An army training branch is tendering for a small electric quadcopter with a stabilised camera head. Platoons will use it by day and night to observe exercises and to train pilots.

1. Hover for 40 minutes on one charge.
2. Carry a daylight camera of at least 4 megapixels and a thermal camera of at least 320 by 240 points, both looking the same way. There is no other payload.
3. In hover, both cameras look anywhere from the horizon to straight down. The picture stays level, with the horizon in reach, while the craft leans 25 degrees in any direction.
4. Nothing of the craft shows within 45 degrees of either camera's line of sight.
5. Control and live video reach 2 km in the open.
6. Full thrust is at least twice the weight, for gusts.
7. Ready to fly, it weighs no more than 2 kg.
8. It travels ready to fly in a vehicle drawer 700 mm wide, 600 mm long and 125 mm high inside. It must fit with the propellers at any angle.
9. One person changes the battery by hand, without tools, in 30 seconds.
10. A bad landing may push up on one side of the nose with 50 N, and may load the battery's mounting with 10 g. Neither may break anything.
11. It works from -10 to 40 °C, in dust and light drizzle.
12. Recordings are read through a USB-C port by the army's laptops, with no covers unscrewed.
13. If the radio link fails, it flies home and lands by itself. The operator can cut the motors by radio.
14. A broken propeller is changed in the field with one hand tool.
15. We need 1,000 a year.

The maker is a metal and plastics workshop that also assembles its own electronics. It cannot make carbon-fibre laminate. Motors, cameras, radios and cells may be bought.

# The design

**Forty minutes inside a drawer**

Endurance and the drawer pull against each other, so I start with the rotors. At 1.8 kg each rotor lifts 1.8 x 9.81 / 4 = 4.4 N. A 254 mm disc needs at least 26 W of air power for that, 105 W for four. Allowing a little over half for blade and motor efficiency, plus 15 W for electronics, I estimate 210 W in hover, or 140 Wh in 40 minutes.

Eight-inch propellers would raise this to about 260 W and 173 Wh. Twelve-inch ones would need 2 x (48.5 + 10 + 305) = 727 mm of width beside the nose frame, which the drawer does not have. Eleven-inch ones would fit and save some 18 W, but they ask for arms 17 mm longer, and arm stiffness is already my tightest point. I take ten inches.

For the battery, twelve 18650 cells with silicon anodes, six in series and two in parallel, hold 12 x 3.6 x 4.1 = 177 Wh in 576 g. Twelve 21700 cells of about 70 g would hold more, but add some 260 g and take the craft past 2 kg.

The motors hang under the arm tips with the propellers below them. Standing on top of the same arms, their shafts would end at 92 + 34 = 126 mm, above the drawer's 125. The arms do not fold, because the craft fits without it. It lands on its battery.

**Arms without laminate**

Each arm is flat 7075 aluminium, 6 mm thick, about 10 mm wide and 170 mm from knee to motor. One shape serves all four corners, two of them turned over. The load case is 16 N at the tip: 11.4 N of full thrust and a gust. At the M4 bolt hole the bending moment is 16 x 157 = 2,510 N mm on a net 7.7 x 6 mm section, so 54 MPa against a yield near 500. Static strength is no issue.

Stiffness is. Sideways, a 10 x 6 mm arm gives about 22 N/mm, which with some 85 g at its tip means a sideways mode near 80 Hz. Hover speed is 6,200 rpm, or 103 Hz. The rotors cross the mode on starting, and again at about 60 per cent of hover thrust. Laminate would damp it better. The crossing stays open: the arm's stress there must be measured and held against 7075's fatigue strength. If it is too high, the rotors need finer balancing, or the arm a section that moves its mode out of the range of speeds used in flight.

Front and rear blade tips pass at 5.4 mm, so arm angle matters. Two 3 mm dowels 17 mm apart set each arm, and their play moves a motor by about 0.3 mm. A 2 mm strip across each pair of arms clamps them to the top plate. The arms are milled and reamed; the plates are laser-cut, with reaming and tapping in jigs.

**A head that sees past its own craft**

The head sits ahead of the body between two rails, so with the head level the blades stay about 60 degrees off the line of sight. Two axes are enough, since the craft turns to pan. A third would add a motor and a bearing for nothing in the brief.

The gimbal driver lets the yoke roll 25 degrees each way, and the head pitch from -90 to 30. The hard stops stand at 48 degrees of roll, and 3 degrees past each end of the pitch. Leaning forward by 25 degrees uses 25 of the 30. Both axes are driven directly by bought 20 mm gimbal motors rated at 0.02 N m. I estimate the 100 g head's imbalance at 3 mm, which needs 0.003 N m. The pitch motor carries one side of the head, and a 688 bearing on a hollow stub carries the other. Camera wires run through that stub, along a groove in the yoke and through the roll motor's shaft. With such limited travel, no slip ring is needed.

The yoke and head back are milled 6061. The back has fins for the cameras' 1.8 W. The front is moulded ASA. The roll motor sits in a moulded glass-filled nylon cradle on four silicone loops, and rings on the cradle catch the frame's front posts if a loop lets go.

The rail round the head takes the 50 N. At the rail's very tip it acts 41.7 mm ahead of the front post's screw, so 2,085 N mm. Pan-head screws in plain 2.2 mm holes leave 8.4 x 2 mm there, and 372 MPa. That rules out 6061, which yields near 275 MPa. 7075 yields near 500. Countersunk screws would lie flush, but leave only 6 x 2 mm, and 521 MPa.

**Power, heat and wires**

The rotor motors are 2807 outrunners. By my estimate the propeller needs 0.06 N m in hover and 0.15 at 10,000 rpm; the motor is rated at 0.15, with 0.35 in peaks. Two propellers turn each way to balance torque. All four at full speed draw about 40 A, or 20 A a cell, which these cells bear for 30 s. The flight controller enforces that, and allows 24 A without end.

Two aluminium plates 28 mm apart hold the boards, with standoffs between. Computer and radio share one extruded heat sink, which their 12 W should warm by about 33 K. Air enters through two meshed windows in the nose wall, and a fan and duct drive it along the fins and out through the tail's floor. Own boards are to be varnished, with their sockets masked; the model shows them bare. The speed controller's signal plug has eight poles, so it fits no other socket on the flight controller.

Three leads run under each arm, held by a tie at mid-length against a shoulder, then through a slit grommet to a keyed plug. The two video antennas sit in the fin and on the tail wall, clear of the metal plates.

**A battery that comes out by hand**

The pack's T-shaped spine runs in two acetal slides with 0.15 mm of play sideways. The connector's tongue floats by 0.5 mm, so the slides carry the load and the contacts do not. A sprung latch slides in behind the spine. Pushing its button takes 4 N at first and about 11 N when the pack comes free. The button stands only 3.2 mm out from the pack's side, which will be awkward in thick gloves, so it must be made longer.

The case is flame-retardant PC-ABS in two halves, welded after the cells are in. At this volume moulds pay for the case, shells, duct, cradle, latch and propellers. I give them draft and thin walls, and keep sideways slides to the cradle and the top shell's four lead holes.

**Building and mending it**

Boards, heat sink and duct go on the bottom plate. The nose is built as a unit, with its wires threaded before the yoke covers close, and is set on that plate. Then come the top plate, top shell, arms and clamps. The motor leads are plugged in from the open sides before the bottom shell, slides, propellers and pack go on. A propeller comes off with one M5 nut. Changing a motor or arm means taking off the slides and the bottom shell, which is workshop work.

**Against the brief**

1. 40 minutes: met on estimate, using 140 of 177 Wh; to be tested, above all in the cold. The energy that the cells give at -10 °C must first be had from their maker; if it is under 140 Wh, the pack has to be kept warm.
2. Cameras: met, 5 megapixels and 384 by 288.
3. View: met in level hover and, for the horizon, in leans up to 25 degrees. When the craft leans back, though, as in hover with the wind behind it, the driver's limit of -90 degrees keeps the head from looking straight down. Either limit and stop move past -115 degrees, or the buyer agrees to turn the nose into the wind.
4. Clear view: to be tested. For leans up to 25 degrees the nearest thing is the thermal camera's bezel, about 49 degrees below the daylight lens's axis as seen from the lens's front end. A lens that gathers its view more than about 2.3 mm further back would see it inside 45 degrees, so the lens must be chosen for this or the bezel cut back. With the head rolled 45 degrees and pitched about 60 degrees down, a blade would come to about 34 degrees. The gimbal driver therefore holds the roll to 25 degrees, all the brief asks; in a steeper lean the picture tilts.
5. 2 km: to be tested.
6. Thrust: 4 x 11.4 / 17.7 = 2.6 times the weight by estimate; to be tested.
7. Mass: met, 1.8 kg.
8. Drawer: met, 625 by 514 mm over the blades and 110 mm to the fin, or about 113 with the head tilted.
9. Battery change: no tools; the time is to be tested.
10. Landing: the rail holds as far as its very tip by the sum above. A blow on the head itself goes through the small roll motor, which I have not proved. The head hangs 8.5 mm below the braces, so it touches before them. That motor's bearings must be proved for 50 N at the head, or a motor with stronger ones chosen. The 10 g case puts an estimated 27 MPa beside the pack's plug, about half of yield. PC-ABS would not bear that for good, only as a shock. To be tested.
11. Weather: to be tested. A 3 mm slit under the bottom plate stays open at the nose, without mesh, and needs a foam strip. At 40 °C the heat sink would reach about 73 °C, to be checked against the computer's and radio's ratings.
12. USB-C: met, under a cap in the floor behind the pack.
13. Flying home and motor cut: provided for by the satellite receiver and flight controller; to be tested.
14. Propeller: met, with an 8 mm spanner on its M5 nut.
15. 1,000 a year: the processes suit it, but capacity isn't shown. Machine hours for 4,000 milled arms, and for the yokes and head backs, have to be worked out.

One need outside the list is missed: a safe stance. The craft stands on a pack 70 mm wide with its blade tips about 60 mm up, so a tilt of 11 or 12 degrees puts a blade on the ground. It needs level ground or a board. A struck blade can throw pieces at people, so before release four legs must spread the stance well beyond the pack. Their reach and height have to be worked out against the blades turning above them, the cameras' clear view, the battery's way out, the drawer, the hover time and the 0.2 kg to spare; points 1, 4, 7, 8 and 9 are judged without them. The model has no legs yet.

design.py (build123d, millimetres) builds the pieces and their assembly, and ends with product, the parts list, where each made piece names the folder of its shop programs. Its other words: bodies: what moves as one, the first standing still; joins: how the copies of a body hold; joints: a tree, each at 0 in the pose drawn; after: joints that move first; holds_by: the pair that keeps a setting, or hand, or load; lifted: off the floor for this move; stops: copies that meet at the end of a range; springs: their two ends; cables: drawn only; order: each copy with the way it comes from, and how far; show: about six seconds of the product at work; comes_out: pulls right out; in_place: wound, tied or threaded where it sits; yearly: how many are made in a year; spec: the ratings, loads, sizes and flows of such a product; aside: pushed off its place meanwhile; drives: what moves each axis; tools: tool points with their payload; balances: it walks, flies, swims or balances. Part 1 of 4:

FILE: design.py
"""Camera quadcopter, 453 mm between diagonal motors, with a two-axis day and night gimbal.

x runs across, the nose points to -y, and the landing pads stand on z = 0.
"""
import functools
import math

from build123d import *


# Arms and clamps
ARM_TOP, ARM_T = 92, 6
CLAMP_Y, CLAMP_L, CLAMP_W, CLAMP_T = 50, 73, 12, 2
BOLT_X, CLAMP_SCREW_X, KNEE_X = 28.5, 12, 35.5
ARM_L, SWEEP = 170, 28  # knee to motor axis; degrees from the cross axis
ARM_ROOT_W, ARM_TIP_W, ARM_FLARE = 11, 9.5, 28
ARM_STEP = [(68.5, 10.7), (70, 9.7)]  # the shoulder at mid-length: distance from the knee, width
LOBE_R, LOBE_TIP_W, LOBE_ROOT = 21.5, 5.4, 9.7
LOBE_POCKET = [(11, -5.4), (19, -1.9), (19, 1.9), (11, 5.4)]
NECK_POCKET = [(-12, 4.2), (-19.5, 1.6), (-19.5, -1.6), (-12, -4.2)]
CENTRE_HOLE_D, CENTRE_TAIL_R, CUTTER_R = 9, 8.2, 1.55
ROOT_X, DOWEL_XS, DOWEL_D, DOWEL_L = 0.2, (4.5, 21.5), 3, 6  # two dowels set each arm's angle
DOWEL_PRESS, DOWEL_PLAY = 0.02, 0.03  # in reamed holes; the play moves a motor by 0.3, and the blade tips pass at 5.4
TIE_W, TIE_T = 2.5, 0.4  # a tie at the shoulder keeps the motor leads out of the blades
ARM_Z = ARM_TOP - ARM_T
MOTOR_X = KNEE_X + ARM_L * math.cos(math.radians(SWEEP))
MOTOR_Y = CLAMP_Y + ARM_L * math.sin(math.radians(SWEEP))
CORNERS = [(1, -1), (-1, -1), (-1, 1), (1, 1)]  # front right, front left, rear left, rear right

# Rotor motors (2807 size), measured down from the mounting face
MOTOR_PCD, MOTOR_SCREW_ANGLES = 19, (-45, -135, 135)
BELL_D, BELL_TOP, BELL_RING, BELL_SEAT, SHAFT_D, SHAFT_END = 34.6, 5, 10.5, 19, 5, 34
STATOR_D, STATOR_TOP, STATOR_H, TEETH, MAGNETS = 28, 7, 7, 12, 14
MOTOR_BEARINGS, MOTOR_TUBE_D = (6.5, 14.5), 13.4

# Propellers, 10 x 4.5 inch. Rows: radius, leading edge, chord, rise of the chord, height of its middle, thickness
HUB_D, HUB_H, HUB_LOBE_X, HUB_LOBE_D, HUB_HOLE_D = 12.6, 7.4, 8, 10, 4.4
BLADE_NOSE, BLADE_EDGE = 0.4, 0.5  # a round nose, and a tapered trailing edge that keeps a land so that it fills
BLADE = [(4, 4.5, 9, 2.6, 0, 3.2), (12, 6.4, 12.2, 5, 0, 2.9), (20, 8.2, 16.4, 6.8, -0.4, 2.5), (30, 9.4, 21, 7.8, -0.9, 2.2),
         (42, 9.6, 22.8, 7.4, -1.1, 2), (58, 9.2, 21.2, 6, -1.3, 1.8), (76, 8.3, 18.3, 4.3, -1.5, 1.6), (94, 7.1, 15.3, 2.9, -1.8, 1.4),
         (111, 5.9, 12.3, 1.9, -2.2, 1.2), (127, 4.7, 9.5, 1.3, -2.7, 1.1)]
PROP_ANGLES = [41, -39, 42, -40]
PROP_Z = ARM_Z - BELL_SEAT - HUB_H / 2

# Shells. Roof rows: y, half width at the seam, half width at the top, height of the edge, of the crown, edge radius
WALL, SEAM_Z, SEAM_GAP, FLOOR_Z = 1.5, 73, 0.6, 49.5
NOSE_Y, SHELL_FRONT_Y, TAIL_TOP_Y, TAIL_Y = -101, -99.2, 121.5, 124.5
ROOF = [(NOSE_Y, 41, 34.8, 89, 90.6, 1), (-64, 41.2, 36.2, 90, 92.8, 1), (-35, 41.2, 36.2, 90, 93.6, 1), (-22, 37.8, 30.5, 91.2, 94, 7),
        (19, 37.2, 31.2, 91.2, 94, 7), (28, 39.2, 35.7, 90.4, 93.8, 1), (61, 39.2, 35.7, 90.4, 93.4, 1), (78, 36.4, 34, 90.6, 93.2, 1),
        (88, 35.2, 33.2, 89.9, 92.6, 1), (126, 31.2, 29.8, 84.2, 87.2, 1)]
# Hull rows: y, half width at the seam, half width at the bottom, height of the bottom
HULL = [(SHELL_FRONT_Y, 41, 38.6, FLOOR_Z), (-35, 41.2, 38.8, FLOOR_Z), (-22, 37.8, 36.2, FLOOR_Z), (19, 37.2, 35.8, FLOOR_Z), (28, 39.2, 37.6, FLOOR_Z),
        (61, 39.2, 37, FLOOR_Z), (78, 36.4, 35, FLOOR_Z), (92, 34.8, 33.4, FLOOR_Z), (126, 31.2, 30.4, 62)]
HULL_R, SADDLE_W, STRAP_GAP = 2.5, 21, 0.2
FIN_FOOT, FIN_HEAD = (84, 82.5, 121, 7.4), (109.5, 97, 119, 5.2)  # height, front, rear, thickness
FIN_BLEND, LAMP_Y, LAMP_D, LAMP_L = 1.6, -66, 1.6, 6
GROMMET_YS, GROMMET_Z, GROMMET_HOLE_D, GROMMET_D, GROMMET_L, GROMMET_BORE = (-54, 46), 79.3, 8, 12.4, 5.5, 4.4
LEAD_SLOT_W = 2.4  # from the seam to each grommet's hole, under its flange
SHELL_SCREWS = [(s * x, y) for x, y in ((31.5, -84), (29, 0), (24.3, 113.5)) for s in (1, -1)]
BOSS_D, WELL_D, SPIGOT_H = 6, 5, 0.8
VENTS, VENT_PITCH, VENT_W, VENT_YS, OUTLET_Y, OUTLET_WALL = 6, 5, 3.8, (110.4, 120), 108.4, 1
PORT_Y, PORT_SIZE = 71, (13, 7.4)  # room for the grip of a USB-C plug
SADDLE_SEAL, EDGE_SEAL, SEAL_GAP = (68, 3, 1), (25.6, 2, 2), 0.7  # foam strips round the saddles

# Chassis
PLATE_T, STANDOFF_D, STANDOFF_L, POST_L = 2, 5, 28, 6
TOP_PLATE_Z = ARM_Z - PLATE_T
BOTTOM_PLATE_Z = TOP_PLATE_Z - STANDOFF_L - PLATE_T
BOARD_Z = BOTTOM_PLATE_Z + POST_L
STANDOFFS = [(s * 27, y) for y in (-67.5, -33, 33, 67.5) for s in (1, -1)]
FRONT_SADDLE_X, REAR_SADDLE_X = 34.4, 33.4
TOP_PLATE = [(22, -99), (26, -105), (33.4, -105), (33.4, -97), (31, -94), (26.5, -92), (26.5, -76), (FRONT_SADDLE_X, -68), (FRONT_SADDLE_X, -36.5), (30.5, -29), (23, -20),
             (23, 20), (30.5, 29), (REAR_SADDLE_X, 36.5), (REAR_SADDLE_X, 63.2), (31, 71.5), (18.6, 71.5), (18.6, 63.1)]
BOTTOM_PLATE = [(22, -99), (26, -105.4), (33.5, -105.4), (33.5, -95), (25.5, -91), (25.5, -76), (31.5, -71), (31.5, -29), (30, -15), (23.5, -8),
                (23.5, 8), (32, 27), (32, 71), (23.8, 98.3)]

# Boards
PCB_T, STACK_PITCH, FC_Z, FC_SIZE, FC_HOLE_D, ESC_SIZE = 1.6, 30.5, 68.5, 40, 4.2, 42
BOARD_R, SENSOR_R = 2, 1
DRIVER_Y, DRIVER_SIZE, DRIVER_HOLES = -82, (48, 30), (41, 23)
POWER_Y, POWER_SIZE, POWER_HOLES = -45, (47, 41), (40, 34)
COMPUTER_Y, COMPUTER_SIZE, COMPUTER_SCREW_Y, RADIO_Y, RADIO_SIZE = 55, (47, 58), 29, 95.5, (45, 22)
# Sockets on the boards, from each board's middle
POWER_PLUGS = {"driver": (-10.5, -16.6), "controller": (0, -17.2), "computer": (10.5, -16.6)}
POWER_POLES_X, POWER_IN_Y, POWER_OUT_Y = 6, 8.5, 16.8
FC_PLUGS = {"power": (-4.5, -16.5), "driver": (4.5, -16.5), "speed": (0, 16.5), "satellite": (-16.5, 0), "computer": (16.5, 4.5), "battery": (16.5, -4.5)}
DRIVER_PLUGS = {"roll": (-10.5, -11.6), "sensor": (0, -11.6), "pitch": (10.5, -11.6), "power": (-13, 11.4), "controller": (11.5, 11.6)}
SENSOR_PLUG, PLUG_TOP, SLIM_PLUG_TOP = (0, 7.4), 4.3, 2.3
PHASE_XS, PHASE_Y, PHASE_PITCH, PHASE_SIZE, PHASE_GRIP = (18.6, 23), 11, 3.5, (12, 5.2), 7  # the speed controller's motor sockets, which face the sides
SINK_Z, SINK_W, SINK_YS, SINK_BASE, SINK_H, SINK_FINS, SINK_FIN, SINK_PITCH = 64.5, 45, (65, 108), 2.5, 12.5, 9, 1.1, 3.6
SINK_SCREW_X, SINK_SCREW_YS, PAD_SIZE = 19.5, (74.5, 94), 18  # the screws stand beside the processor and the radio's amplifier
FAN_SIZE, FAN_H, FAN_PITCH, FAN_PLAY = 30, 7, 24, 0.3
DUCT_WALL, DUCT_END_Y, DUCT_TURN, DUCT_EAR, FAN_LEAD_X = 1.2, 121.3, 8, 7, 10.8
GNSS_Y, GNSS_SCREW_X = -76, 14

# Battery: 6 in series by 2 in parallel
PACK_W, PACK_LOW, PACK_TOP, PACK_YS, PACK_WALL, PACK_R, PACK_END_R = 69.6, 1.8, 43, (-52.4, 63.8), 1.3, 3.2, 2.6
PAD_H, PAD_SPAN = 2, (50, 92)
CELL_D, CELL_L, CELL_PITCH, COLUMNS, LINK_T, LINK_SIZE, PEG_D = 18.4, 65, 18.8, 6, 0.3, 27, 7.95
PAPER_T, CAP_D, BARRIER_ANGLE, LAND_W, LAND_X, LAND_PLAY = 0.2, 8, 50, 2, 22, 0.1  # fish paper, and the lands on which the cells lie
WELD_STEP, MEMBRANE_SIZE = (0.6, 0.8), (86, 10, 0.2)
RIB_T, RIB_H, RIB_TIP, RIB_PLAY, FOAM_SIZE = 1.2, 2.5, 2, 0.15, (100, 6, 1)
PACK_Y, PACK_Z = sum(PACK_YS) / 2, (PACK_LOW + PACK_TOP) / 2
SPINE_YS, SPINE_NECK, SPINE_LIP, SPINE_TOP, LIP_T, SLIDE_PLAY = (-30, 56), 17, 20, 49.2, 2.4, 0.15
SLIDE_LIFT, SLIDE_FLARE, SPINE_NOSE, LIP_RAMP = 0.1, (3.5, 8), (4.5, 12), 1.2  # play up and down; lead-ins, across and along
SLIDE_YS, SLIDE_OUT_X, SLIDE_SCREW_X, SLIDE_SCREW_YS = (-31, 55), 29.5, 24.3, (-20, 44)
SOCKET_YS, SOCKET_W, SOCKET_LOW, SOCKET_SCREW_YS, TOWER_D = (-45, -31), 24, 43.3, (-42, -34), 5
PLUG_Z, PLUG_H, PLUG_L, TONGUE_SIZE, TONGUE_REACH, TONGUE_PLAY, TONGUE_FLOAT = 45.5, 4.2, 9, (16, 2), 6, 0.25, 0.5
LATCH_Y, LATCH_W, LATCH_T, LATCH_TRAVEL, LATCH_END_X, BUTTON_X, BUTTON_STEM, BUTTON_OUT_X, LATCH_LOW = 58.8, 5, 2.8, 3.8, -23, 31, 3.5, 38, 44.5
SPRING_D, SPRING_WIRE, SPRING_COILS, SPRING_L, SPRING_FREE = 2.8, 0.45, 13, 12, 13.9  # 4 N at rest, 11 N when the pack comes free

# Nose frame
RAIL_Z, RAIL_T, BULKHEAD_YS = 82, 2, (-104.5, -99.5)
RAIL = [(33, -96.5), (33, -99.5), (48, -99.5), (50.3, -102), (50.3, -112), (48.7, -114.5), (48.7, -144), (50.3, -146.5), (50.3, -157),
        (48.7, -159.5), (48.7, -190.5), (46, -193), (39, -193), (36.5, -190.5), (36.5, -176), (39.7, -173), (39.7, -133), (36.5, -130)]
RAIL_BAY_X, RAIL_BAY_R, BULKHEAD_SCREW_X = 36.5, 12, 30
BRACE_X, BRACE_T, POST_W, POST_YS, BRACE_TOP, BRACE_LOW = 45.5, 6, 7, (-108, -151.3), 65.5, (56, 59)
BRACE_SCREW_ZS = (68.3, 73.3)
INLET_X, INLET_Z, INLET_SIZE, MESH_LAP, BUSH_D = 17, 69, (17, 18), 2, 8
DAMPER_X, DAMPER_YS, DAMPER_T, TONGUE_W, TONGUE_L, SLIT_W = 42.6, (-123.2, -181), 2.4, 4, 5, 1.8
DAMPER_EYE, DAMPER_STEM, DAMPER_BARB, TONGUE_BARB = 1.1, 2.4, 4.4, 0.35
DAMPER_TAIL_D, DAMPER_TAIL_L = 2, 7  # the tail by which the barb is pulled through the cradle, from the barb's shoulder

# Gimbal: both axes cross at (0, GIMBAL_Y, GIMBAL_Z)
GIMBAL_Y, GIMBAL_Z, BARREL_D = -162, 75, 23
GM_D, GM_L, GM_BASE_L, GM_BORE, GM_PITCH, GM_TAP = 20, 12, 4, 4, 8, 3  # gimbal motors
GM_PEG_R, GM_PEG_D, GM_PEG_L, MOUTH = 6.5, 2, 1.2, 0.5  # the peg that clocks a rotor; the lead-in of each seat
ROLL_RANGE, PITCH_RANGE = (-25, 25), (-90, 30)  # held by the gimbal driver; rolled further, the head would see a blade
ROLL_STOPS, PITCH_STOPS = (-48, 48), (-93, 33)  # the hard stops; in roll, the lug must clear the yoke's hub
LUG_W, LUG_CREST, LUG_LOW, LUG_REACH = 3.6, 0.8, 15.5, 3  # the roll stop
STOP_R, STOP_ANGLE, STOP_D, STOP_L, STOP_TIP_X, NOTCH_W = 10.8, -23, 2, 8, 23.6, 3  # the pitch stop: an m6 pin in an H7 hole
CRADLE_TOP, CRADLE_LOW, CRADLE_WALL, CRADLE_BAR_YS, CRADLE_XS, CRADLE_TIP_Y = 76.5, 70.3, 1.8, (-116, -107.7), (38.2, 47), -185.8
CRADLE_CROWN_R, CRADLE_BLEND_R, CRADLE_CORNER, CRADLE_RING, POST_PLAY = 17, 24, 11.5, 2.4, 1.5
YOKE_BAR_YS, YOKE_H, YOKE_XS, YOKE_INNER_X, HUB_REAR_Y, ROLL_FACE_Y = (35, 42), 16, (26.5, 33), 24, 44.5, 40.4
COVER_T, COVER_SCREW_Y, COVER_SCREW_Z, WAY_D, WAY_Y, CHANNEL_W = 2, 25, 4.8, 3.8, 37.3, 3.2  # wire ways
YOKE_CHAMFER, CHANNEL_D, HUB_BORE, GROOVE_W, GROOVE_Y, GROOVE_R, GROOVE_L = 2.5, 3.5, 6, 4, 39.4, 8, 31
IDLER_BEARING, IDLER_SEAT_D, IDLER_X = (8, 16, 5), 16.03, 25.3  # bearing 688, bonded in the head's left cheek
PIN_FOOT_D, PIN_COLLAR_D, PIN_BORE, PIN_SLOT_H, PIN_MOUTH = 17, 10, 6, 2.5, 0.3
SEAT_PLAY = 0.04
GM_SEAT_D, PIN_SEAT_D, ROTOR_SEAT_D = GM_D + SEAT_PLAY, PIN_FOOT_D + SEAT_PLAY, GM_D - 0.5
HEAD_W, HEAD_REAR, HEAD_R, HEAD_WALL = 46, 12, 4.5, 1.4
HEAD_SIDE = [(HEAD_REAR, 28.9), (-5.5, 28.5), (-11.4, 24.6), (-13, 2.5), (-17.6, -4), (-18.6, -27), (HEAD_REAR, -27.5)]
HEAD_TOP, HEAD_LOW = HEAD_SIDE[0][1], HEAD_SIDE[-1][1]
BEZEL_W, DAY_Z, THERMAL_Z, BEZEL_YS, BEZEL_STEP = 19.6, 15.3, -9, (-16, -26.5), (8, -1)
DAY_WINDOW_D, THERMAL_WINDOW_D, WINDOW_T, WINDOW_SUNK, WINDOW_RING = 13, 15, 1, 1.2, (12.8, 0.5)
BACK_T, BACK_FINS, BACK_FIN_PITCH, BACK_FIN_T, BACK_FIN_H = 2.5, 9, 3.8, 1.3, 4
CHEEK_XS, COLLAR_X, ROTOR_FACE_X = (18.5, HEAD_W / 2), 25.8, 21
HEAD_SCREWS = [(s * 19.8, z) for z in (25.7, -24.3) for s in (1, -1)]
CARRIER_Y, CARRIER_T, CARRIER_SCREW_X, CARRIER_SCREW_Z, PAD_X, PAD_Z = 9.5, 1.5, 13.3, 14.5, 10.5, 18
THERMAL_SIZE, THERMAL_PITCH, DAY_SIZE, DAY_PITCH, SENSOR_SIZE, SENSOR_T, SENSOR_GAP = 21, 14, 17, 12, (7, 35), 1, 1

# Wires: motor leads 16 AWG, main leads 12 AWG; the ribbon and the sleeved 8 mm copper braids in the pack by their thickness
LEAD_D, MAIN_D, HARNESS_D, COAX_D, FLAT_T, STRAP_T, TAP_D = 2, 3.6, 1.2, 0.9, 0.9, 0.8, 0.6

# Clearance holes, and the hole for a press nut or post
CLEAR = {2: 2.2, 2.5: 2.7, 3: 3.2, 4: 4.3}
TAPPING_CLEAR, TAPPING_PILOT = 2.4, 1.8
CLINCH_HOLE = {2.5: 4.2, 3: 4.2, 4: 5.4}
PITCH = {2: 0.4, 2.5: 0.45, 3: 0.5, 4: 0.7, 5: 0.8}
UP = (Align.CENTER, Align.CENTER, Align.MIN)
DOWN = (Align.CENTER, Align.CENTER, Align.MAX)
AXIS = [(0, 0)]
CUT = Mode.SUBTRACT


def polar(r, degrees):
    return r * math.cos(math.radians(degrees)), r * math.sin(math.radians(degrees))


def slope(degrees):
    return math.tan(math.radians(degrees))


def grid(w, h, x=0, y=0):
    """The four corners of a hole pattern."""
    return [(x + sx * w / 2, y + sy * h / 2) for sx, sy in CORNERS]


def mirrored(half):
    """A whole outline from its right half."""
    return [*half, *[(-x, y) for x, y in reversed(half)]]


def across(y):
    """The plane across the craft at y: its x is x, its y is z, and it looks toward the nose."""
    return Plane.XZ.offset(-y)


def between(rows, at, column):
    """A column of the rows, read at a place between two of them."""
    a, b = next((a, b) for a, b in zip(rows, rows[1:]) if a[0] <= at <= b[0])
    return a[column] + (b[column] - a[column]) * (at - a[0]) / (b[0] - a[0])


def outline(points, radius=0):
    """A polygon with rounded corners."""
    with BuildSketch(mode=Mode.PRIVATE) as sketch:
        with BuildLine():
            Polyline(*points, close=True)
        make_face()
        if radius:
            fillet(sketch.vertices(), radius)
    face = sketch.face()
    return face if face.normal_at().Z > 0 else -face


def block(xs, ys, zs):
    """A box between two values on each axis."""
    return Solid.make_box(*(abs(b - a) for a, b in (xs, ys, zs)), Plane((min(xs), min(ys), min(zs))))


def rods(places, d, start, end, plane=Plane.XY, draft=0):
    """Pins or holes at places on a plane, from start to end along its normal; d holds at the start, and draft narrows them toward the end."""
    length = abs(end - start)
    feet = [Plane(plane.from_local_coords((u, v, start)), x_dir=plane.x_dir, z_dir=plane.z_dir * (end - start)) for u, v in places]
    return [Solid.make_cone(d / 2, d / 2 - length * slope(draft), length, f) if draft else Solid.make_cylinder(d / 2, length, f) for f in feet]


def turned(profile):
    """A solid of revolution about z from (radius, z) points."""
    return Solid.revolve(Plane.XZ * outline(profile), 360, Axis.Z)


def mouth(d, at, way, plane, places=AXIS):
    """The lead-in of a bore that starts at a place on the plane's normal and runs that way."""
    return rods(places, d + 2 * MOUTH, at, at + way * (MOUTH + 0.1), plane, draft=45)


# ---------------------------------------------------------------- Arms and chassis

ARM_AXIS = Location((MOTOR_X - BOLT_X, MOTOR_Y - CLAMP_Y, 0), (0, 0, SWEEP))  # the motor pad, seen from the root bolt
MOTOR_SCREWS = [polar(MOTOR_PCD / 2, a) for a in MOTOR_SCREW_ANGLES]
ARM_SCREW, ARM_DOWELS = [(CLAMP_SCREW_X - BOLT_X, 0)], [(x - BOLT_X, 0) for x in DOWEL_XS]


def make_arm():
    """One flat arm serves all four corners, two of them turned over. Origin: the root bolt, at half the thickness."""
    tip, root, half = LOBE_TIP_W / 2, LOBE_ROOT, CLAMP_W / 2
    pad = lambda u, v: tuple((ARM_AXIS * Pos(u, v)).position)[:2]
    knee = [((half - (ARM_AXIS * Pos(-ARM_L, s * ARM_ROOT_W / 2)).position.Y * s) * s, s) for s in (1, -1)]
    outer, inner = (pad(-ARM_L + rise / math.sin(math.radians(SWEEP)), s * ARM_ROOT_W / 2) for rise, s in knee)
    step = lambda s: [pad(at - ARM_L, s * w / 2) for at, w in ARM_STEP]
    lobes = [(-root, -root), (-tip, -LOBE_R), (tip, -LOBE_R), (root, -root), (LOBE_R, -tip), (LOBE_R, tip), (root, root), (tip, LOBE_R), (-tip, LOBE_R), (-root, root)]
    with BuildPart() as arm:
        with BuildSketch() as plan:
            with BuildLine():
                Polyline((ROOT_X - BOLT_X, -half), inner, *step(-1), pad(-ARM_FLARE, -ARM_TIP_W / 2))
                TangentArc(pad(-ARM_FLARE, -ARM_TIP_W / 2), pad(*lobes[0]), tangent=polar(1, SWEEP))
                Polyline(*[pad(*p) for p in lobes])
                TangentArc(pad(-ARM_FLARE, ARM_TIP_W / 2), pad(*lobes[-1]), tangent=polar(1, SWEEP))
                Polyline(pad(-ARM_FLARE, ARM_TIP_W / 2), *step(1)[::-1], outer, (ROOT_X - BOLT_X, half), (ROOT_X - BOLT_X, -half))
            make_face()
            hollows = [pad(sx * root, sy * root) for sx, sy in CORNERS]
            fillet([v for v in plan.vertices() if any(math.dist((v.X, v.Y), p) < 0.01 for p in hollows)], CUTTER_R)
            with Locations(ARM_AXIS):
                with PolarLocations(0, 3, -90, 270):
                    add(outline(LOBE_POCKET, CUTTER_R), mode=CUT)
                add(outline(NECK_POCKET, CUTTER_R), mode=CUT)
                add(centre_opening(), mode=CUT)
                with Locations(*MOTOR_SCREWS):
                    Circle(CLEAR[3] / 2, mode=CUT)
            for places, d in ((AXIS, CLEAR[4]), (ARM_SCREW, CLEAR[3]), (ARM_DOWELS, DOWEL_D + DOWEL_PLAY)):
                with Locations(*places):
                    Circle(d / 2, mode=CUT)
        extrude(amount=ARM_T / 2, both=True)
    return arm.part


def centre_opening():
    """Clears the screw in the motor's shaft; its tail takes the place of a fourth motor screw."""
    big, small = CENTRE_HOLE_D / 2, CUTTER_R
    turn = math.degrees(math.acos((big - small) / CENTRE_TAIL_R))
    end = Vector(polar(CENTRE_TAIL_R, 45))
    with BuildSketch(mode=Mode.PRIVATE) as opening:
        with BuildLine():
            eye = ThreePointArc(polar(big, 45 + turn), polar(big, 225), polar(big, 45 - turn))
            tail = ThreePointArc(*[end + Vector(polar(small, 45 + a)) for a in (-turn, 0, turn)])
            Line(eye @ 1, tail @ 0)
            Line(tail @ 1, eye @ 0)
        make_face()
    return opening.sketch


def make_clamp_strip():
    with BuildPart() as strip:
        with BuildSketch():
            RectangleRounded(CLAMP_L, CLAMP_W, 2.5)
            for x, d in ((BOLT_X, 4), (CLAMP_SCREW_X, 3)):
                with Locations((x, 0), (-x, 0)):
                    Circle(CLEAR[d] / 2, mode=CUT)
        extrude(amount=CLAMP_T)
    return strip.part


BOLTS = [(sx * BOLT_X, sy * CLAMP_Y) for sx, sy in CORNERS]
CLAMP_SCREWS = [(sx * CLAMP_SCREW_X, sy * CLAMP_Y) for sx, sy in CORNERS]
BULKHEAD_SCREWS = [(s * BULKHEAD_SCREW_X, sum(BULKHEAD_YS) / 2) for s in (1, -1)]
SLIDE_SCREWS = [(s * SLIDE_SCREW_X, y) for s in (1, -1) for y in SLIDE_SCREW_YS]
STACK_POSTS = grid(STACK_PITCH, STACK_PITCH)
DOWELS = [(sx * x, sy * CLAMP_Y) for sx, sy in CORNERS for x in DOWEL_XS]
GNSS_SCREWS = [(s * GNSS_SCREW_X, GNSS_Y) for s in (1, -1)]
SOCKET_SCREWS = [(0, y) for y in SOCKET_SCREW_YS]
SOCKET_TOWERS = [(s * POWER_POLES_X, POWER_Y + POWER_IN_Y) for s in (1, -1)]
SINK_SCREWS = [(s * SINK_SCREW_X, y) for y in SINK_SCREW_YS for s in (1, -1)]
DUCT_SCREWS = [(s * SINK_SCREW_X, sum(SINK_SCREW_YS) / 2) for s in (1, -1)]
BOARD_SCREWS = grid(*DRIVER_HOLES, y=DRIVER_Y) + grid(*POWER_HOLES, y=POWER_Y) + [(s * SINK_SCREW_X, COMPUTER_SCREW_Y) for s in (1, -1)]
BOARD_POSTS = BOARD_SCREWS + SINK_SCREWS


def make_top_plate():
    """The arms lie on it, over its dowels; it also floors the two saddles of the top shell."""
    with BuildPart() as plate:
        with BuildSketch():
            add(outline(mirrored(TOP_PLATE), 2))
            for y, w, h in ((GNSS_Y, 21, 23), (0, 32, 44), (31.5, 34, 10), (-31.5, 34, 10)):
                with Locations((0, y)):
                    RectangleRounded(w, h, 3, mode=CUT)
            for places, d in ((BOLTS, CLINCH_HOLE[4]), (CLAMP_SCREWS, CLINCH_HOLE[3]), (STANDOFFS, CLEAR[3]), (BULKHEAD_SCREWS, CLEAR[2.5]),
                              (DOWELS, DOWEL_D - DOWEL_PRESS), (GNSS_SCREWS, 2.5)):
                with Locations(*places):
                    Circle(d / 2, mode=CUT)
        extrude(amount=PLATE_T)
    return plate.part


def make_bottom_plate():
    """Carries the boards above, and the battery's slides and socket below."""
    with BuildPart() as plate:
        with BuildSketch():
            add(outline(mirrored(BOTTOM_PLATE), 2))
            for y, w, h in ((DRIVER_Y, 30, 24), (-56, 29, 18), (-24.5, 28, 9), (0, 20, 34), (39, 28, 32), (78.5, 28, 28)):
                with Locations((0, y)):
                    RectangleRounded(w, h, 2, mode=CUT)
            for places, d in ((BOARD_POSTS, CLINCH_HOLE[2.5]), (STACK_POSTS + SLIDE_SCREWS, CLINCH_HOLE[3]), (STANDOFFS, CLEAR[3]),
                              (BULKHEAD_SCREWS + SOCKET_SCREWS, CLEAR[2.5]), (SOCKET_TOWERS, TOWER_D + 0.2)):
                with Locations(*places):
                    Circle(d / 2, mode=CUT)
        extrude(amount=PLATE_T)
    return plate.part


RAIL_SCREWS = [(s * BRACE_X, y) for s in (1, -1) for y in POST_YS]
DAMPERS = [(s * DAMPER_X, y) for s in (1, -1) for y in DAMPER_YS]
BRACE_SCREWS = [(s * BRACE_X, z) for s in (1, -1) for z in BRACE_SCREW_ZS]
BULKHEAD_Z = BOTTOM_PLATE_Z + PLATE_T
BULKHEAD_TAP = 6  # depth of the threads in its edges


def make_guard_rail():
    """U-plate round the gimbal. Each U-shaped slot leaves a tongue for a damper to hang on."""
    with BuildPart() as rail:
        with BuildSketch() as plan:
            add(outline(mirrored([*RAIL, (RAIL_BAY_X, BULKHEAD_YS[0])])))
            fillet([v for v in plan.vertices() if abs(v.Y - BULKHEAD_YS[0]) < 0.01], RAIL_BAY_R)
            with Locations(*DAMPERS):
                root, tip, half = TONGUE_L - DAMPER_T / 2 - 1, -DAMPER_T / 2 - 1, TONGUE_W / 2
                barb = [(half - 0.2, tip), (half + TONGUE_BARB, tip + 0.7), (half + TONGUE_BARB, -DAMPER_T / 2), (half, -DAMPER_T / 2)]
                add(outline(mirrored([*barb, (half, root), (half + SLIT_W, root), (half + SLIT_W, tip - 1.5)])), mode=CUT)
            with Locations(*BULKHEAD_SCREWS):
                Circle(CLEAR[2.5] / 2, mode=CUT)
        extrude(amount=RAIL_T)
        add(rods(RAIL_SCREWS, CLEAR[2], 0, RAIL_T), mode=CUT)  # plain, since countersinks would weaken the rail at its front posts
    return rail.part


def make_bulkhead():
    """Closes the nose between the plates; its ears carry the braces, two windows let air in, and a hole the gimbal's wires."""
    ear, low = BRACE_X + BRACE_T / 2, BRACE_SCREW_ZS[0] - 3.5
    thick = BULKHEAD_YS[1] - BULKHEAD_YS[0]
    with BuildPart() as plate:
        with BuildSketch():
            add(outline(mirrored([(37, BULKHEAD_Z), (40, low), (ear, low), (ear, RAIL_Z)]), 0.5))
            with Locations((0, GIMBAL_Z)):
                Circle(BUSH_D / 2, mode=CUT)
            with Locations((INLET_X, INLET_Z), (-INLET_X, INLET_Z)):
                RectangleRounded(*INLET_SIZE, 3, mode=CUT)
            with Locations(*BRACE_SCREWS):
                Circle(CLEAR[2.5] / 2, mode=CUT)
        extrude(amount=thick)
        for z, way in ((BULKHEAD_Z, 1), (RAIL_Z, -1)):
            add(tapped([(x, -thick / 2) for x, _ in BULKHEAD_SCREWS], 2.5, z, way, BULKHEAD_TAP, Plane.ZX.rotated((0, 90, 0))), mode=CUT)
    return plate.part


def tapped(places, d, start, way, depth, plane=Plane.XY):
    """Blind threaded holes, with the core hole three pitches deeper."""
    return rods(places, d, start, start + way * depth, plane) + rods(places, d - PITCH[d], start, start + way * (depth + 3 * PITCH[d]), plane)


BRACE_TAP = 4.8


def make_brace():
    """Bar with two posts under each side of the guard rail. Its x is the craft's y, its y the craft's z."""
    (a, b), (c, d) = [(y + POST_W / 2, y - POST_W / 2) for y in POST_YS]
    with BuildPart() as brace:
        with BuildSketch() as side:
            add(outline([(a, RAIL_Z), (b, RAIL_Z), (b, BRACE_TOP), (c, BRACE_TOP), (c, RAIL_Z), (d, RAIL_Z), (d, BRACE_LOW[1] + 2), (d + 2, BRACE_LOW[1]),
                         (POST_YS[0], BRACE_LOW[0]), (POST_YS[0], BRACE_TOP - 3), (a, BRACE_TOP)]))
            fillet([v for v in side.vertices() if abs(v.Y - BRACE_TOP) < 0.01 and v.X < a - 1], 1.5)
        extrude(amount=BRACE_T)
        add(tapped([(y, -BRACE_T / 2) for y in POST_YS], 2, RAIL_Z, -1, BRACE_TAP, Plane.ZX.rotated((0, 90, 0))), mode=CUT)
        add(rods([(z, BRACE_T / 2) for z in BRACE_SCREW_ZS], 2.5, a, b, Plane.YZ), mode=CUT)
    return brace.part


def sink_section():
    """Extruded comb, with a flange on each side for its screws."""
    with BuildSketch(mode=Mode.PRIVATE) as comb:
        Rectangle(SINK_W, SINK_BASE, align=UP[1:])
        with GridLocations(SINK_PITCH, 0, SINK_FINS, 1):
            Rectangle(SINK_FIN, SINK_H, align=UP[1:])
        fillet([v for v in comb.vertices() if v.Y > 0.1], 0.4)
    return comb.sketch


def make_heat_sink():
    """Lies on the computer's processor and on the radio. 11 W warm it by about 30 K in the fan's 0.8 litres a second."""
    with BuildPart() as sink:
        extrude(across(SINK_YS[1]) * sink_section(), amount=SINK_YS[1] - SINK_YS[0])
        add(rods(SINK_SCREWS, CLEAR[2.5], 0, SINK_BASE) + rods(DUCT_SCREWS, 2.5, 0, SINK_BASE), mode=CUT)
    return sink.part


DUCT_Z, FAN_Y, FAN_Z = SINK_Z + SINK_BASE, SINK_YS[0] + FAN_SIZE / 2, SINK_Z + SINK_H + FAN_PLAY
DUCT_X = FAN_SIZE / 2 + FAN_PLAY  # half its width inside, at the rim
FAN_SCREWS = grid(FAN_PITCH, FAN_PITCH, y=FAN_Y)


def duct_body(wall):
    """A box round the fan, a tunnel over the fins, and a slope that turns the air down. Without a wall it is the room inside."""
    front, step, rear = SINK_YS[0] - FAN_PLAY - wall, FAN_Y + FAN_SIZE / 2 + FAN_PLAY + wall, DUCT_END_Y - DUCT_WALL + wall
    low, high, turn = FAN_Z + wall, FAN_Z + FAN_H + wall, DUCT_TURN + 0.6 * wall
    with BuildPart(mode=Mode.PRIVATE) as body:
        with BuildSketch(Plane.XY.offset(DUCT_Z)):
            with Locations((0, (front + rear) / 2)):
                RectangleRounded(2 * (DUCT_X + wall), rear - front, 0.5 + wall)
        extrude(amount=high - DUCT_Z, taper=0.6)
        behind = [(step - 0.1, high + 1), (step, low), (rear - turn, low), (rear + 1, low - turn - 1), (rear + 1, high + 1)]
        extrude(Plane.YZ * outline(behind), amount=SINK_W, both=True, mode=CUT)
    return body.part


def duct_skin():
    with BuildPart(mode=Mode.PRIVATE) as skin:
        add(duct_body(DUCT_WALL))
        with BuildSketch(Plane.XY.offset(DUCT_Z)):
            with Locations((0, DUCT_SCREWS[0][1])):
                RectangleRounded(SINK_W + 1, DUCT_EAR, 2)
        extrude(amount=DUCT_WALL)
    return skin.part


def duct_room():
    top = FAN_Z + FAN_H
    with BuildPart(mode=Mode.PRIVATE) as room:
        add(duct_body(0))
        add(rods([(0, FAN_Y)], FAN_SIZE - 2, top - 1, top + 2) + rods(FAN_SCREWS, TAPPING_CLEAR, top - 1, top + 2) + rods(DUCT_SCREWS, CLEAR[2.5], DUCT_Z, DUCT_Z + 2))
        slot = mirrored([(1, DUCT_Z), (0.8, FAN_Z + 2)])  # for the fan's lead
        extrude(Pos(FAN_LEAD_X, 0, 0) * across(SINK_YS[0]) * outline(slot), amount=3)
    return room.part


def make_air_duct():
    """Carries the fan, and leads all its air along the fins to the outlet in the tail's floor."""
    with BuildPart() as duct:
        add(duct_skin())
        add(duct_room(), mode=CUT)
    return duct.part


# ---------------------------------------------------------------- Propellers

CHORD_STEPS = (0, 0.025, 0.08, 0.2, 0.4, 0.62, 0.82, 1)


def blade_line(row, hand):
    """(y, height of the camber line, half thickness) from the leading to the trailing edge."""
    _, lead, chord, rise, middle, thick = row
    swell = lambda t: 1.87 * math.sqrt(t) * (1 - t**2)
    land = lambda t: BLADE_NOSE + (BLADE_EDGE - BLADE_NOSE) * t
    return [(hand * (lead - t * chord), middle + rise * (0.5 - t) + 0.14 * chord * t * (1 - t), (land(t) + (thick - land(t)) * swell(t)) / 2) for t in CHORD_STEPS]


def propeller(hand):
    """hand 1 turns anticlockwise seen from above. It lifts 4.4 N at 6200 rpm and 11.4 N at 10000. Origin: the middle of the hub."""
    with BuildPart() as prop:
        for row in BLADE:
            line = blade_line(row, hand)
            with BuildSketch(Plane.YZ.offset(row[0])):
                with BuildLine():
                    back = Spline(*[(y, z + t) for y, z, t in line])
                    face = Spline(*[(y, z - t) for y, z, t in line])
                    Line(back @ 0, face @ 0)
                    Line(back @ 1, face @ 1)
                make_face()
        blade = loft()
        add(blade.rotate(Axis.Z, 180))
        with BuildSketch():
            Circle(HUB_D / 2)
            with GridLocations(2 * HUB_LOBE_X, 0, 2, 1):
                Circle(HUB_LOBE_D / 2)
        extrude(amount=HUB_H / 2, both=True)
        Cylinder(SHAFT_D / 2 + 0.05, HUB_H, mode=CUT)
        with GridLocations(2 * HUB_LOBE_X, 0, 2, 1):
            Cylinder(HUB_HOLE_D / 2, HUB_H, mode=CUT)
    return prop.part


def make_propeller_ccw():
    return propeller(1)


def make_propeller_cw():
    return propeller(-1)


# ---------------------------------------------------------------- Shells

def roof_section(row, wall):
    """Leaning sides under a crowned top. With a wall it is the room inside, which reaches below the seam."""
    y, seam, top, edge, crown, radius = row
    lean = (seam - top) / (edge - SEAM_Z)
    low, edge_in = SEAM_Z - bool(wall), edge - wall
    side = lambda z: seam - lean * (z - SEAM_Z) - wall * math.hypot(1, lean)
    with BuildSketch(across(y - (y == NOSE_Y) * bool(wall)), mode=Mode.PRIVATE) as section:
        with BuildLine():
            Polyline((-side(edge_in), edge_in), (-side(low), low), (side(low), low), (side(edge_in), edge_in))
            ThreePointArc((side(edge_in), edge_in), (0, crown - wall), (-side(edge_in), edge_in))
        make_face()
        fillet(section.vertices().group_by(Axis.Y)[-1], max(radius - wall, 0.5))
    return section.sketch.face()


def behind_tail(wall, z, lean):
    """All that lies behind a tail wall which leans forward from the seam to the height z."""
    line = [(TAIL_Y - wall, SEAM_Z - math.copysign(2, z - SEAM_Z)), (TAIL_Y - wall, SEAM_Z + math.copysign(1.1, z - SEAM_Z)), (TAIL_Y - wall - lean, z)]
    return extrude(Plane.YZ * outline([*line, (TAIL_Y + 9, z), (TAIL_Y + 9, line[0][1])]), amount=50, both=True, mode=Mode.PRIVATE)


def fin(wall):
    with BuildPart(mode=Mode.PRIVATE) as blade:
        for z, front, rear, thick in (FIN_FOOT, (FIN_HEAD[0] - wall, *FIN_HEAD[1:])):
            with BuildSketch(Plane.XY.offset(z)):
                with Locations((0, (front + rear) / 2)):
                    Rectangle(thick - 2 * wall, rear - front - 2.2 * wall)
        loft(ruled=True)
        fillet(blade.edges().filter_by(lambda e: e.center().Z > FIN_FOOT[0] + 1), 0.5 if wall else 0.9)
    return blade.part


def saddles(grow, low):
    """The two slots across the roof in which the arms and clamps lie."""
    half, lean = SADDLE_W / 2 + grow, 15 * slope(2)
    return [extrude(Plane.YZ * outline([(y - half, low), (y + half, low), (y + half + lean, low + 15), (y - half - lean, low + 15)]),
                    amount=50, both=True, mode=Mode.PRIVATE) for y in (-CLAMP_Y, CLAMP_Y)]


TAIL_LEAN = (TAIL_Y - TAIL_TOP_Y) * 2  # over 30 of height


@functools.cache
def roof_skin():
    with BuildPart(mode=Mode.PRIVATE) as skin:
        loft([roof_section(row, 0) for row in ROOF], ruled=True)
        add(behind_tail(0, SEAM_Z + 30, TAIL_LEAN), mode=CUT)
        add(fin(0))
        fillet([e for e in skin.edges(Select.NEW)], FIN_BLEND)
        add(saddles(0, ARM_Z - STRAP_GAP), mode=CUT)
    return skin.part


def shell_ribs(low, high, rows, inset):
    """Ribs that tie the screw bosses to the side walls."""
    ribs = []
    for x, y in SHELL_SCREWS:
        s, (thin, thick) = math.copysign(1, x), (0.5, 0.5 + abs(high - low) * slope(0.6))
        ribs.append(extrude(Plane.YZ.offset(x + s * inset) * outline([(y - thin, low), (y + thin, low), (y + thick, high), (y - thick, high)]),
                            amount=between(rows, y, 1) - abs(x) - inset, dir=(s, 0, 0), mode=Mode.PRIVATE))
    return ribs


@functools.cache
def roof_room():
    """The hollow of the top shell, with all that opens into it."""
    roof = ARM_TOP + 4
    with BuildPart(mode=Mode.PRIVATE) as room:
        loft([roof_section(row, WALL) for row in ROOF], ruled=True)
        add(behind_tail(WALL, SEAM_Z + 30, TAIL_LEAN), mode=CUT)
        add(fin(WALL))
        add(saddles(WALL + 0.3, ARM_Z + SEAL_GAP), mode=CUT)
        add(rods(SHELL_SCREWS, BOSS_D, SEAM_Z - SEAM_GAP - SPIGOT_H, roof, draft=-0.6), mode=CUT)
        add(shell_ribs(SEAM_Z + 1, roof, ROOF, 2.5), mode=CUT)
        add(rods(SHELL_SCREWS, 3.5, SEAM_Z - 2, SEAM_Z + 3))
        add(rods(SHELL_SCREWS, 3.3, SEAM_Z + 3, SEAM_Z + 11.5, draft=0.6))
        add(rods([(0, LAMP_Y)], LAMP_D + 0.05, ARM_Z, roof))
        for seat in grommet_seats():  # each motor's leads are laid in from the seam, with their plug on
            x, y, _ = seat.origin
            add(block((x - 4, x + 4), (y - LEAD_SLOT_W / 2, y + LEAD_SLOT_W / 2), (SEAM_Z - 1, GROMMET_Z - GROMMET_HOLE_D / 2 + 0.6)))
        add(extrude(Plane.YZ * outline([(NOSE_Y - 1, SEAM_Z - 1), (SHELL_FRONT_Y + 0.4, SEAM_Z - 1), (SHELL_FRONT_Y, RAIL_Z + RAIL_T + 0.3), (NOSE_Y - 1, RAIL_Z + RAIL_T + 0.3)]),
                    amount=50, both=True, mode=Mode.PRIVATE))
    return room.part


def grommet_seats():
    """Planes on the outside of the side walls, under the arm roots, looking outward."""
    seats = []
    for sx, sy in CORNERS:
        y = GROMMET_YS[sy > 0]
        seam, top, edge = (between(ROOF, y, k) for k in (1, 2, 3))
        lean = (seam - top) / (edge - SEAM_Z)
        seats.append(Plane((sx * (seam - lean * (GROMMET_Z - SEAM_Z)), y, GROMMET_Z), x_dir=(0, sx, 0), z_dir=(sx, 0, lean)))
    return seats


def make_top_shell():
    """Nose, waist and tail covers and the antenna fin in one moulding."""
    with BuildPart() as shell:
        add(roof_skin())
        add(rods(SHELL_SCREWS, BOSS_D, SEAM_Z - SEAM_GAP - SPIGOT_H, SEAM_Z + 0.5, draft=-0.6))
        add(roof_room(), mode=CUT)
        for seat in grommet_seats():
            add(rods(AXIS, GROMMET_HOLE_D, 1, -WALL - 0.5, seat), mode=CUT)
    return shell.part


HULL_TOP = SEAM_Z - SEAM_GAP


def hull_section(row, wall, past=0):
    y, seam, bottom, floor = row
    lean = (seam - bottom) / (HULL_TOP - floor)
    side = lambda z: bottom + lean * (z - floor) - wall
    high = HULL_TOP + past
    with BuildSketch(across(y - (y == SHELL_FRONT_Y) * past), mode=Mode.PRIVATE) as section:
        add(outline(mirrored([(side(floor + wall), floor + wall), (side(high), high)])))
        fillet(section.vertices().group_by(Axis.Y)[0], HULL_R - wall)
    return section.sketch.face()


def seam_lip():
    """A low tongue on the rim; the top shell stands on it and leaves a shadow line."""
    rim = lambda inset, past: outline(mirrored([(seam - inset, y + (y == SHELL_FRONT_Y) * (0.5 - past)) for y, seam, *_ in HULL[:-1]]
                                               + [(between(HULL, TAIL_Y, 1) - inset, TAIL_Y - inset)]))
    return extrude(Plane.XY.offset(HULL_TOP) * (rim(0.55, 0) - rim(WALL - 0.05, 2)), amount=SEAM_GAP, mode=Mode.PRIVATE)


SPRING_X = LATCH_END_X - SPRING_L
FLOOR_TOP = FLOOR_Z + WALL
WELL_TOP = HULL_TOP - SPIGOT_H - WALL


@functools.cache
def hull_skin():
    with BuildPart(mode=Mode.PRIVATE) as skin:
        loft([hull_section(row, 0) for row in HULL], ruled=True)
        add(behind_tail(0, SEAM_Z - 30, TAIL_LEAN), mode=CUT)
        add(rods(SHELL_SCREWS, WELL_D, WELL_TOP, FLOOR_Z - 1, draft=-0.6), mode=CUT)
        for s in (1, -1):  # stops for the battery
            add(block((s * 13.5, s * SPINE_NECK), (SPINE_YS[0] - 5, SPINE_YS[0]), (FLOOR_Z - 2.8, FLOOR_Z + 0.5)))
    return skin.part

@functools.cache
def hull_room():
    """The hollow of the bottom shell, with all that opens into it."""
    channel = LATCH_W / 2 + 0.2
    with BuildPart(mode=Mode.PRIVATE) as room:
        loft([hull_section(row, WALL, 2) for row in HULL], ruled=True)
        add(behind_tail(WALL, SEAM_Z - 30, TAIL_LEAN), mode=CUT)
        add(rods(SHELL_SCREWS, WELL_D + 2.8, HULL_TOP, FLOOR_Z, draft=-0.6), mode=CUT)
        add(shell_ribs(HULL_TOP - 1, FLOOR_Z, HULL, 3.3), mode=CUT)
        add(rods(SHELL_SCREWS, BOSS_D + 0.2, HULL_TOP - SPIGOT_H, HULL_TOP + 1))
        add(rods(SHELL_SCREWS, CLEAR[2.5], WELL_TOP - 0.5, HULL_TOP))
        # pads under the bottom plate, through which the slides are screwed
        add(rods(SLIDE_SCREWS, 6.4, BOTTOM_PLATE_Z, FLOOR_Z, draft=-1), mode=CUT)
        add(rods(SLIDE_SCREWS, CLEAR[3], FLOOR_Z - 1, BOTTOM_PLATE_Z + 1, draft=-0.6))
        # guide of the latch, and the seat of its spring
        add(block((SPRING_X - 2.2, BUTTON_X + 2), (LATCH_Y - channel - 1.1, LATCH_Y + channel + 1.1), (FLOOR_Z, BOTTOM_PLATE_Z - 0.1)), mode=CUT)
        add(block((LATCH_END_X - LATCH_TRAVEL - 0.3, BUTTON_X + 3), (LATCH_Y - channel, LATCH_Y + channel), (FLOOR_TOP, BOTTOM_PLATE_Z)))
        add(block((SPRING_X, LATCH_END_X), (LATCH_Y - SPRING_D / 2 - 0.15, LATCH_Y + SPRING_D / 2 + 0.15), (FLOOR_TOP, BOTTOM_PLATE_Z)))
        for xs in ((LATCH_END_X - LATCH_TRAVEL - 0.3, -SPINE_NECK + 0.3), (BUTTON_X - LATCH_TRAVEL, BUTTON_X + BUTTON_STEM)):
            add(block(xs, (LATCH_Y - channel, LATCH_Y + channel), (FLOOR_Z - 0.5, FLOOR_TOP + 0.5)))
        # openings for the battery socket and the service port
        add(block((-SOCKET_W / 2 - 0.4, SOCKET_W / 2 + 0.4), (SOCKET_YS[0] - 0.4, SPINE_YS[0] + TONGUE_REACH + 0.5), (FLOOR_Z - 0.5, FLOOR_TOP + 0.5)))
        with BuildSketch(Plane.XY.offset(FLOOR_Z - 0.5)):
            with Locations((0, PORT_Y)):
                RectangleRounded(*PORT_SIZE, 2)
        extrude(amount=WALL + 1)
        # the air outlet, in a wall that rises to the duct, so that no warm air goes round again
        inside, outside, end = DUCT_X, DUCT_X + OUTLET_WALL, TAIL_Y + 2
        fence = mirrored([(outside, OUTLET_Y), (outside, end), (inside, end), (inside, OUTLET_Y + OUTLET_WALL)])
        extrude(Plane.XY.offset(DUCT_Z - 0.3) * outline(fence), amount=FLOOR_Z - DUCT_Z, taper=-0.6, mode=CUT)
        with BuildSketch(Plane.XY.offset(FLOOR_Z)):
            with Locations((0, sum(VENT_YS) / 2)), GridLocations(VENT_PITCH, 0, VENTS, 1):
                RectangleRounded(VENT_W, VENT_YS[1] - VENT_YS[0], 1)
        extrude(amount=DUCT_Z - FLOOR_Z)
    return room.part


def make_bottom_shell():
    with BuildPart() as shell:
        add(hull_skin())
        add(hull_room(), mode=CUT)
        add(seam_lip())
    return shell.part


# ---------------------------------------------------------------- Battery

COLUMN_YS = [(k - (COLUMNS - 1) / 2) * CELL_PITCH for k in range(COLUMNS)]  # from the pack's middle
GAP_YS = [(a + b) / 2 for a, b in zip(COLUMN_YS, COLUMN_YS[1:])]
PACK_DRAFT = 0.55
LIP_Z = SPINE_TOP - LIP_T


def pack_prism(ys, zs, radius, reach, plane=Plane.YZ):
    """A drafted prism from the pack's middle plane outward; heights and lengths as on the craft."""
    with BuildSketch(plane, mode=Mode.PRIVATE) as face:
        with Locations((sum(ys) / 2, sum(zs) / 2)):
            RectangleRounded(ys[1] - ys[0], zs[1] - zs[0], radius)
    return extrude(face.sketch, amount=reach, taper=PACK_DRAFT, mode=Mode.PRIVATE)


@functools.cache
def spine_nose(inset=0):
    """All that lies outside the taper with which the spine finds the slides and pushes the latch aside."""
    (wide, long), front = SPINE_NOSE, SPINE_YS[0]
    side = lambda y: (SPINE_LIP - wide + (y - front) * wide / long - inset * math.hypot(1, wide / long), y)
    return extrude(Plane.XY.offset(PACK_TOP - 5) * outline([side(front - 1), (SPINE_LIP + 3, front - 1), side(front + long + 4)]), amount=15, mode=Mode.PRIVATE)


@functools.cache
def pack_skin():
    """The right half of the case: a box with a T-shaped spine that runs in the slides."""
    (front, rear), long = SPINE_YS, SPINE_NOSE[1]
    with BuildPart(mode=Mode.PRIVATE) as spine:
        add(pack_prism(SPINE_YS, (PACK_TOP - 3, SPINE_TOP), 0.6, SPINE_LIP))
        groove = [(front - 1, PACK_TOP - 4), (rear + 1, PACK_TOP - 4), (rear + 1, LIP_Z), (front + long + 4, LIP_Z), (front + 4, LIP_Z + LIP_RAMP), (front - 1, LIP_Z + LIP_RAMP)]
        extrude(Plane.YZ.offset(SPINE_NECK) * outline(groove), amount=SPINE_LIP - SPINE_NECK + 1, mode=CUT)
        add(spine_nose(), mode=CUT)
    with BuildPart(mode=Mode.PRIVATE) as skin:
        add(pack_prism(PACK_YS, (PACK_LOW, PACK_TOP), PACK_R, PACK_W / 2))
        fillet(skin.faces().sort_by(Axis.X)[-1].edges(), PACK_END_R)
        add(spine.part)
    return skin.part


def pack_ribs(side):
    """Ribs between the cells, and their tips, which reach into the other half and align it for welding; side is 1 for the right half."""
    feet = [(PACK_Y + y, PACK_LOW + PACK_WALL, (0, 0, 1)) for y in (GAP_YS[::4] if side > 0 else GAP_YS[1::2])]
    feet += [(y + s * PACK_WALL, PACK_Z, (0, s, 0)) for y, s in zip(PACK_YS, (1, -1))] * (side > 0)
    section = lambda y, z, inward, start: Plane((0, y, z), x_dir=inward, z_dir=(1, 0, 0)) * outline(grid(RIB_H - start, RIB_T, (RIB_H + start) / 2))
    ribs = [extrude(section(*foot, -0.5), amount=PACK_W / 2, taper=-PACK_DRAFT, mode=Mode.PRIVATE) for foot in feet]
    return ribs, [extrude(section(*foot, RIB_PLAY), amount=-RIB_TIP, mode=Mode.PRIVATE) for foot in feet]


def cell_lands():
    """Low pads on floor, roof and end walls; with the pegs they hold both ends of each cell, so that the links carry nothing."""
    reach, rise = CELL_D / 2 + LAND_PLAY, (CELL_L / 2 - LAND_X) * slope(PACK_DRAFT)
    seats = [(y, s * CELL_PITCH / 2, (0, 0, s)) for y in COLUMN_YS for s in (1, -1)]
    seats += [(y, s * CELL_PITCH / 2, (0, way, 0)) for y, way in ((COLUMN_YS[0], -1), (COLUMN_YS[-1], 1)) for s in (1, -1)]
    return [extrude(Plane((LAND_X, PACK_Y + y, PACK_Z + z), x_dir=outward, z_dir=(1, 0, 0)) * outline(grid(1, LAND_W, reach + rise + 0.5)),
                    amount=PACK_W / 2 - LAND_X, taper=-PACK_DRAFT, mode=Mode.PRIVATE) for y, z, outward in seats]


def weld_steps(way):
    """The shear step along floor and end walls, as welded: proud of the right half's rim, sunk in the left's."""
    (wide, deep), low, (front, rear) = WELD_STEP, PACK_LOW + PACK_WALL, (PACK_YS[0] + PACK_WALL, PACK_YS[1] - PACK_WALL)
    breaks = [front + 1, *[PACK_Y + y for y in GAP_YS[1::2]], rear - 1]
    into = 0.2 * (way > 0)
    return ([block((0, way * deep), (a + 1.5, b - 1.5), (low - wide, low + into)) for a, b in zip(breaks, breaks[1:])]
            + [block((0, way * deep), ys, (low + 2.5, PACK_TOP - PACK_WALL - 2.5)) for ys in ((front - wide, front + into), (rear - into, rear + wide))])


def pack_tips(side):
    """All that reaches across the weld line."""
    return pack_ribs(side)[1] + weld_steps(-1) * (side > 0)


def pack_room(side):
    """Room for the cells, between pegs that space them, and for the monitor and plug in the spine."""
    w, reach = PACK_WALL, PACK_W / 2 - PACK_WALL
    pegs = [(PACK_Y + y, PACK_Z) for y in GAP_YS]
    with BuildPart(mode=Mode.PRIVATE) as room:
        add(pack_prism((PACK_YS[0] + w, PACK_YS[1] - w), (PACK_LOW + w, PACK_TOP - w), PACK_R - w, reach))
        fillet(room.faces().sort_by(Axis.X)[-1].edges(), PACK_END_R - w)
        add(pack_prism((SPINE_YS[0] + w, SPINE_YS[1] - w), (PACK_TOP - 4, SPINE_TOP - w), 0.5, SPINE_NECK - w) - spine_nose(w))
        add(pack_ribs(side)[0] + cell_lands(), mode=CUT)
        add(rods(pegs, PEG_D, reach + 0.5, reach - 9, Plane.YZ, draft=1), mode=CUT)
        add(rods(pegs, PEG_D - 2.4, reach, reach - 10, Plane.YZ, draft=-1))
        add(block((0, SOCKET_W / 2 - 1), (SPINE_YS[0] - 0.5, SPINE_YS[0] + 2), (PLUG_Z - PLUG_H / 2, PLUG_Z + PLUG_H / 2)))
        if side < 0:  # the left pegs are open through the wall, and vent the pack through its membrane
            add(rods(pegs, PEG_D - 2.4, reach, PACK_W / 2 + 0.5, Plane.YZ, draft=1))
            add(weld_steps(1))
    return room.part


def pack_half(side):
    with BuildPart() as half:
        add(pack_skin())
        add(pack_room(side), mode=CUT)
        add(pack_tips(side))
    return half.part


def make_pack_case_right():
    return pack_half(1)


def make_pack_case_left():
    with BuildPart() as half:
        mirror(pack_half(-1), about=Plane.YZ, mode=Mode.ADD)
    return half.part


def make_cell_link():
    """Joins two parallel pairs in series."""
    with BuildPart() as link:
        with BuildSketch():
            RectangleRounded(LINK_SIZE, LINK_SIZE, 3)
            Circle(PEG_D / 2 + 0.4, mode=CUT)
        extrude(amount=LINK_T)
    return link.part


def make_cell_terminal():
    """Joins the first or last pair; the main lead is soldered to its tab."""
    with BuildPart() as strip:
        with BuildSketch():
            RectangleRounded(LINK_SIZE - CELL_PITCH, LINK_SIZE + 6, 2)
        extrude(amount=LINK_T)
    return strip.part


SLIDE_LOW = round(PACK_TOP - SPINE_NECK * slope(PACK_DRAFT) + SLIDE_LIFT, 2)  # in a landing the pack's roof bears here
SLIDE_SECTION = [(SPINE_NECK + SLIDE_PLAY, SLIDE_LOW), (SLIDE_OUT_X, SLIDE_LOW), (SLIDE_OUT_X, FLOOR_Z), (SPINE_LIP + SLIDE_PLAY, FLOOR_Z),
                 (SPINE_LIP + SLIDE_PLAY, LIP_Z - SLIDE_LIFT), (SPINE_NECK + SLIDE_PLAY, LIP_Z - SLIDE_LIFT)]
SLIDE_Y = sum(SLIDE_YS) / 2
SINK_M3 = 6.9  # countersink for ISO 10642 M3


def countersinks(places, d, head, start, end, plane=Plane.XY):
    way = math.copysign(1, end - start)
    return rods(places, CLEAR[d], start, end, plane) + rods(places, head, start, start + way * (head - CLEAR[d]) / 2, plane, draft=45)


def make_battery_slide():
    """The same piece serves both sides, so both its mouths are flared. Origin: the middle of its length."""
    (wide, long), x, end = SLIDE_FLARE, SPINE_NECK + SLIDE_PLAY, (SLIDE_YS[1] - SLIDE_YS[0]) / 2
    with BuildPart() as slide:
        extrude(Plane.XZ * outline(SLIDE_SECTION), amount=end, both=True)
        for s in (1, -1):
            extrude(outline([(x, s * (end - long)), (x + wide, s * end), (x, s * end)]), amount=FLOOR_Z, mode=CUT)
        add(countersinks([(SLIDE_SCREW_X, y - SLIDE_Y) for y in SLIDE_SCREW_YS], 3, SINK_M3, SLIDE_LOW, FLOOR_Z), mode=CUT)
    return slide.part


def make_latch():
    """Lies across the floor. Pushing its button on the right draws its tooth from behind the spine on the left; the tooth's ramp lets the pack in."""
    low, top, tooth = FLOOR_TOP + 0.05, FLOOR_TOP + 0.05 + LATCH_T, -SPINE_NECK
    side = [(LATCH_END_X, top), (LATCH_END_X, LIP_Z), (tooth, LIP_Z), (tooth, low), (BUTTON_X, low), (BUTTON_X, LATCH_LOW), (BUTTON_OUT_X, LATCH_LOW),
            (BUTTON_OUT_X, FLOOR_Z - 0.4), (BUTTON_X + BUTTON_STEM, FLOOR_Z - 0.4), (BUTTON_X + BUTTON_STEM, top)]
    ramp = [(tooth, 0), (tooth + 0.1, LATCH_W / 2 + 0.1), (tooth - 2.6, LATCH_W / 2 + 0.1)]
    with BuildPart() as latch:
        extrude(Plane.XZ * outline(side), amount=LATCH_W / 2, both=True)
        extrude(Plane.XY.offset(LIP_Z - 0.1) * outline(ramp), amount=FLOOR_Z - LIP_Z + 0.1, mode=CUT)
    return latch.part


def make_latch_spring():
    with BuildPart() as spring:
        Cylinder(SPRING_D / 2, SPRING_L, align=UP)
        Cylinder(SPRING_D / 2 - SPRING_WIRE, SPRING_L, align=UP, mode=CUT)
    return spring.part


# ---------------------------------------------------------------- Gimbal

GM_SCREWS = grid(GM_PITCH, GM_PITCH)
ROLL_PEG, PITCH_PEG, STOP_PIN = [(0, -GM_PEG_R)], [(GM_PEG_R, 0)], [polar(STOP_R, STOP_ANGLE)]
ROLL_BASE_Y = GIMBAL_Y + ROLL_FACE_Y + GM_L
CRADLE_DRAFT = 1
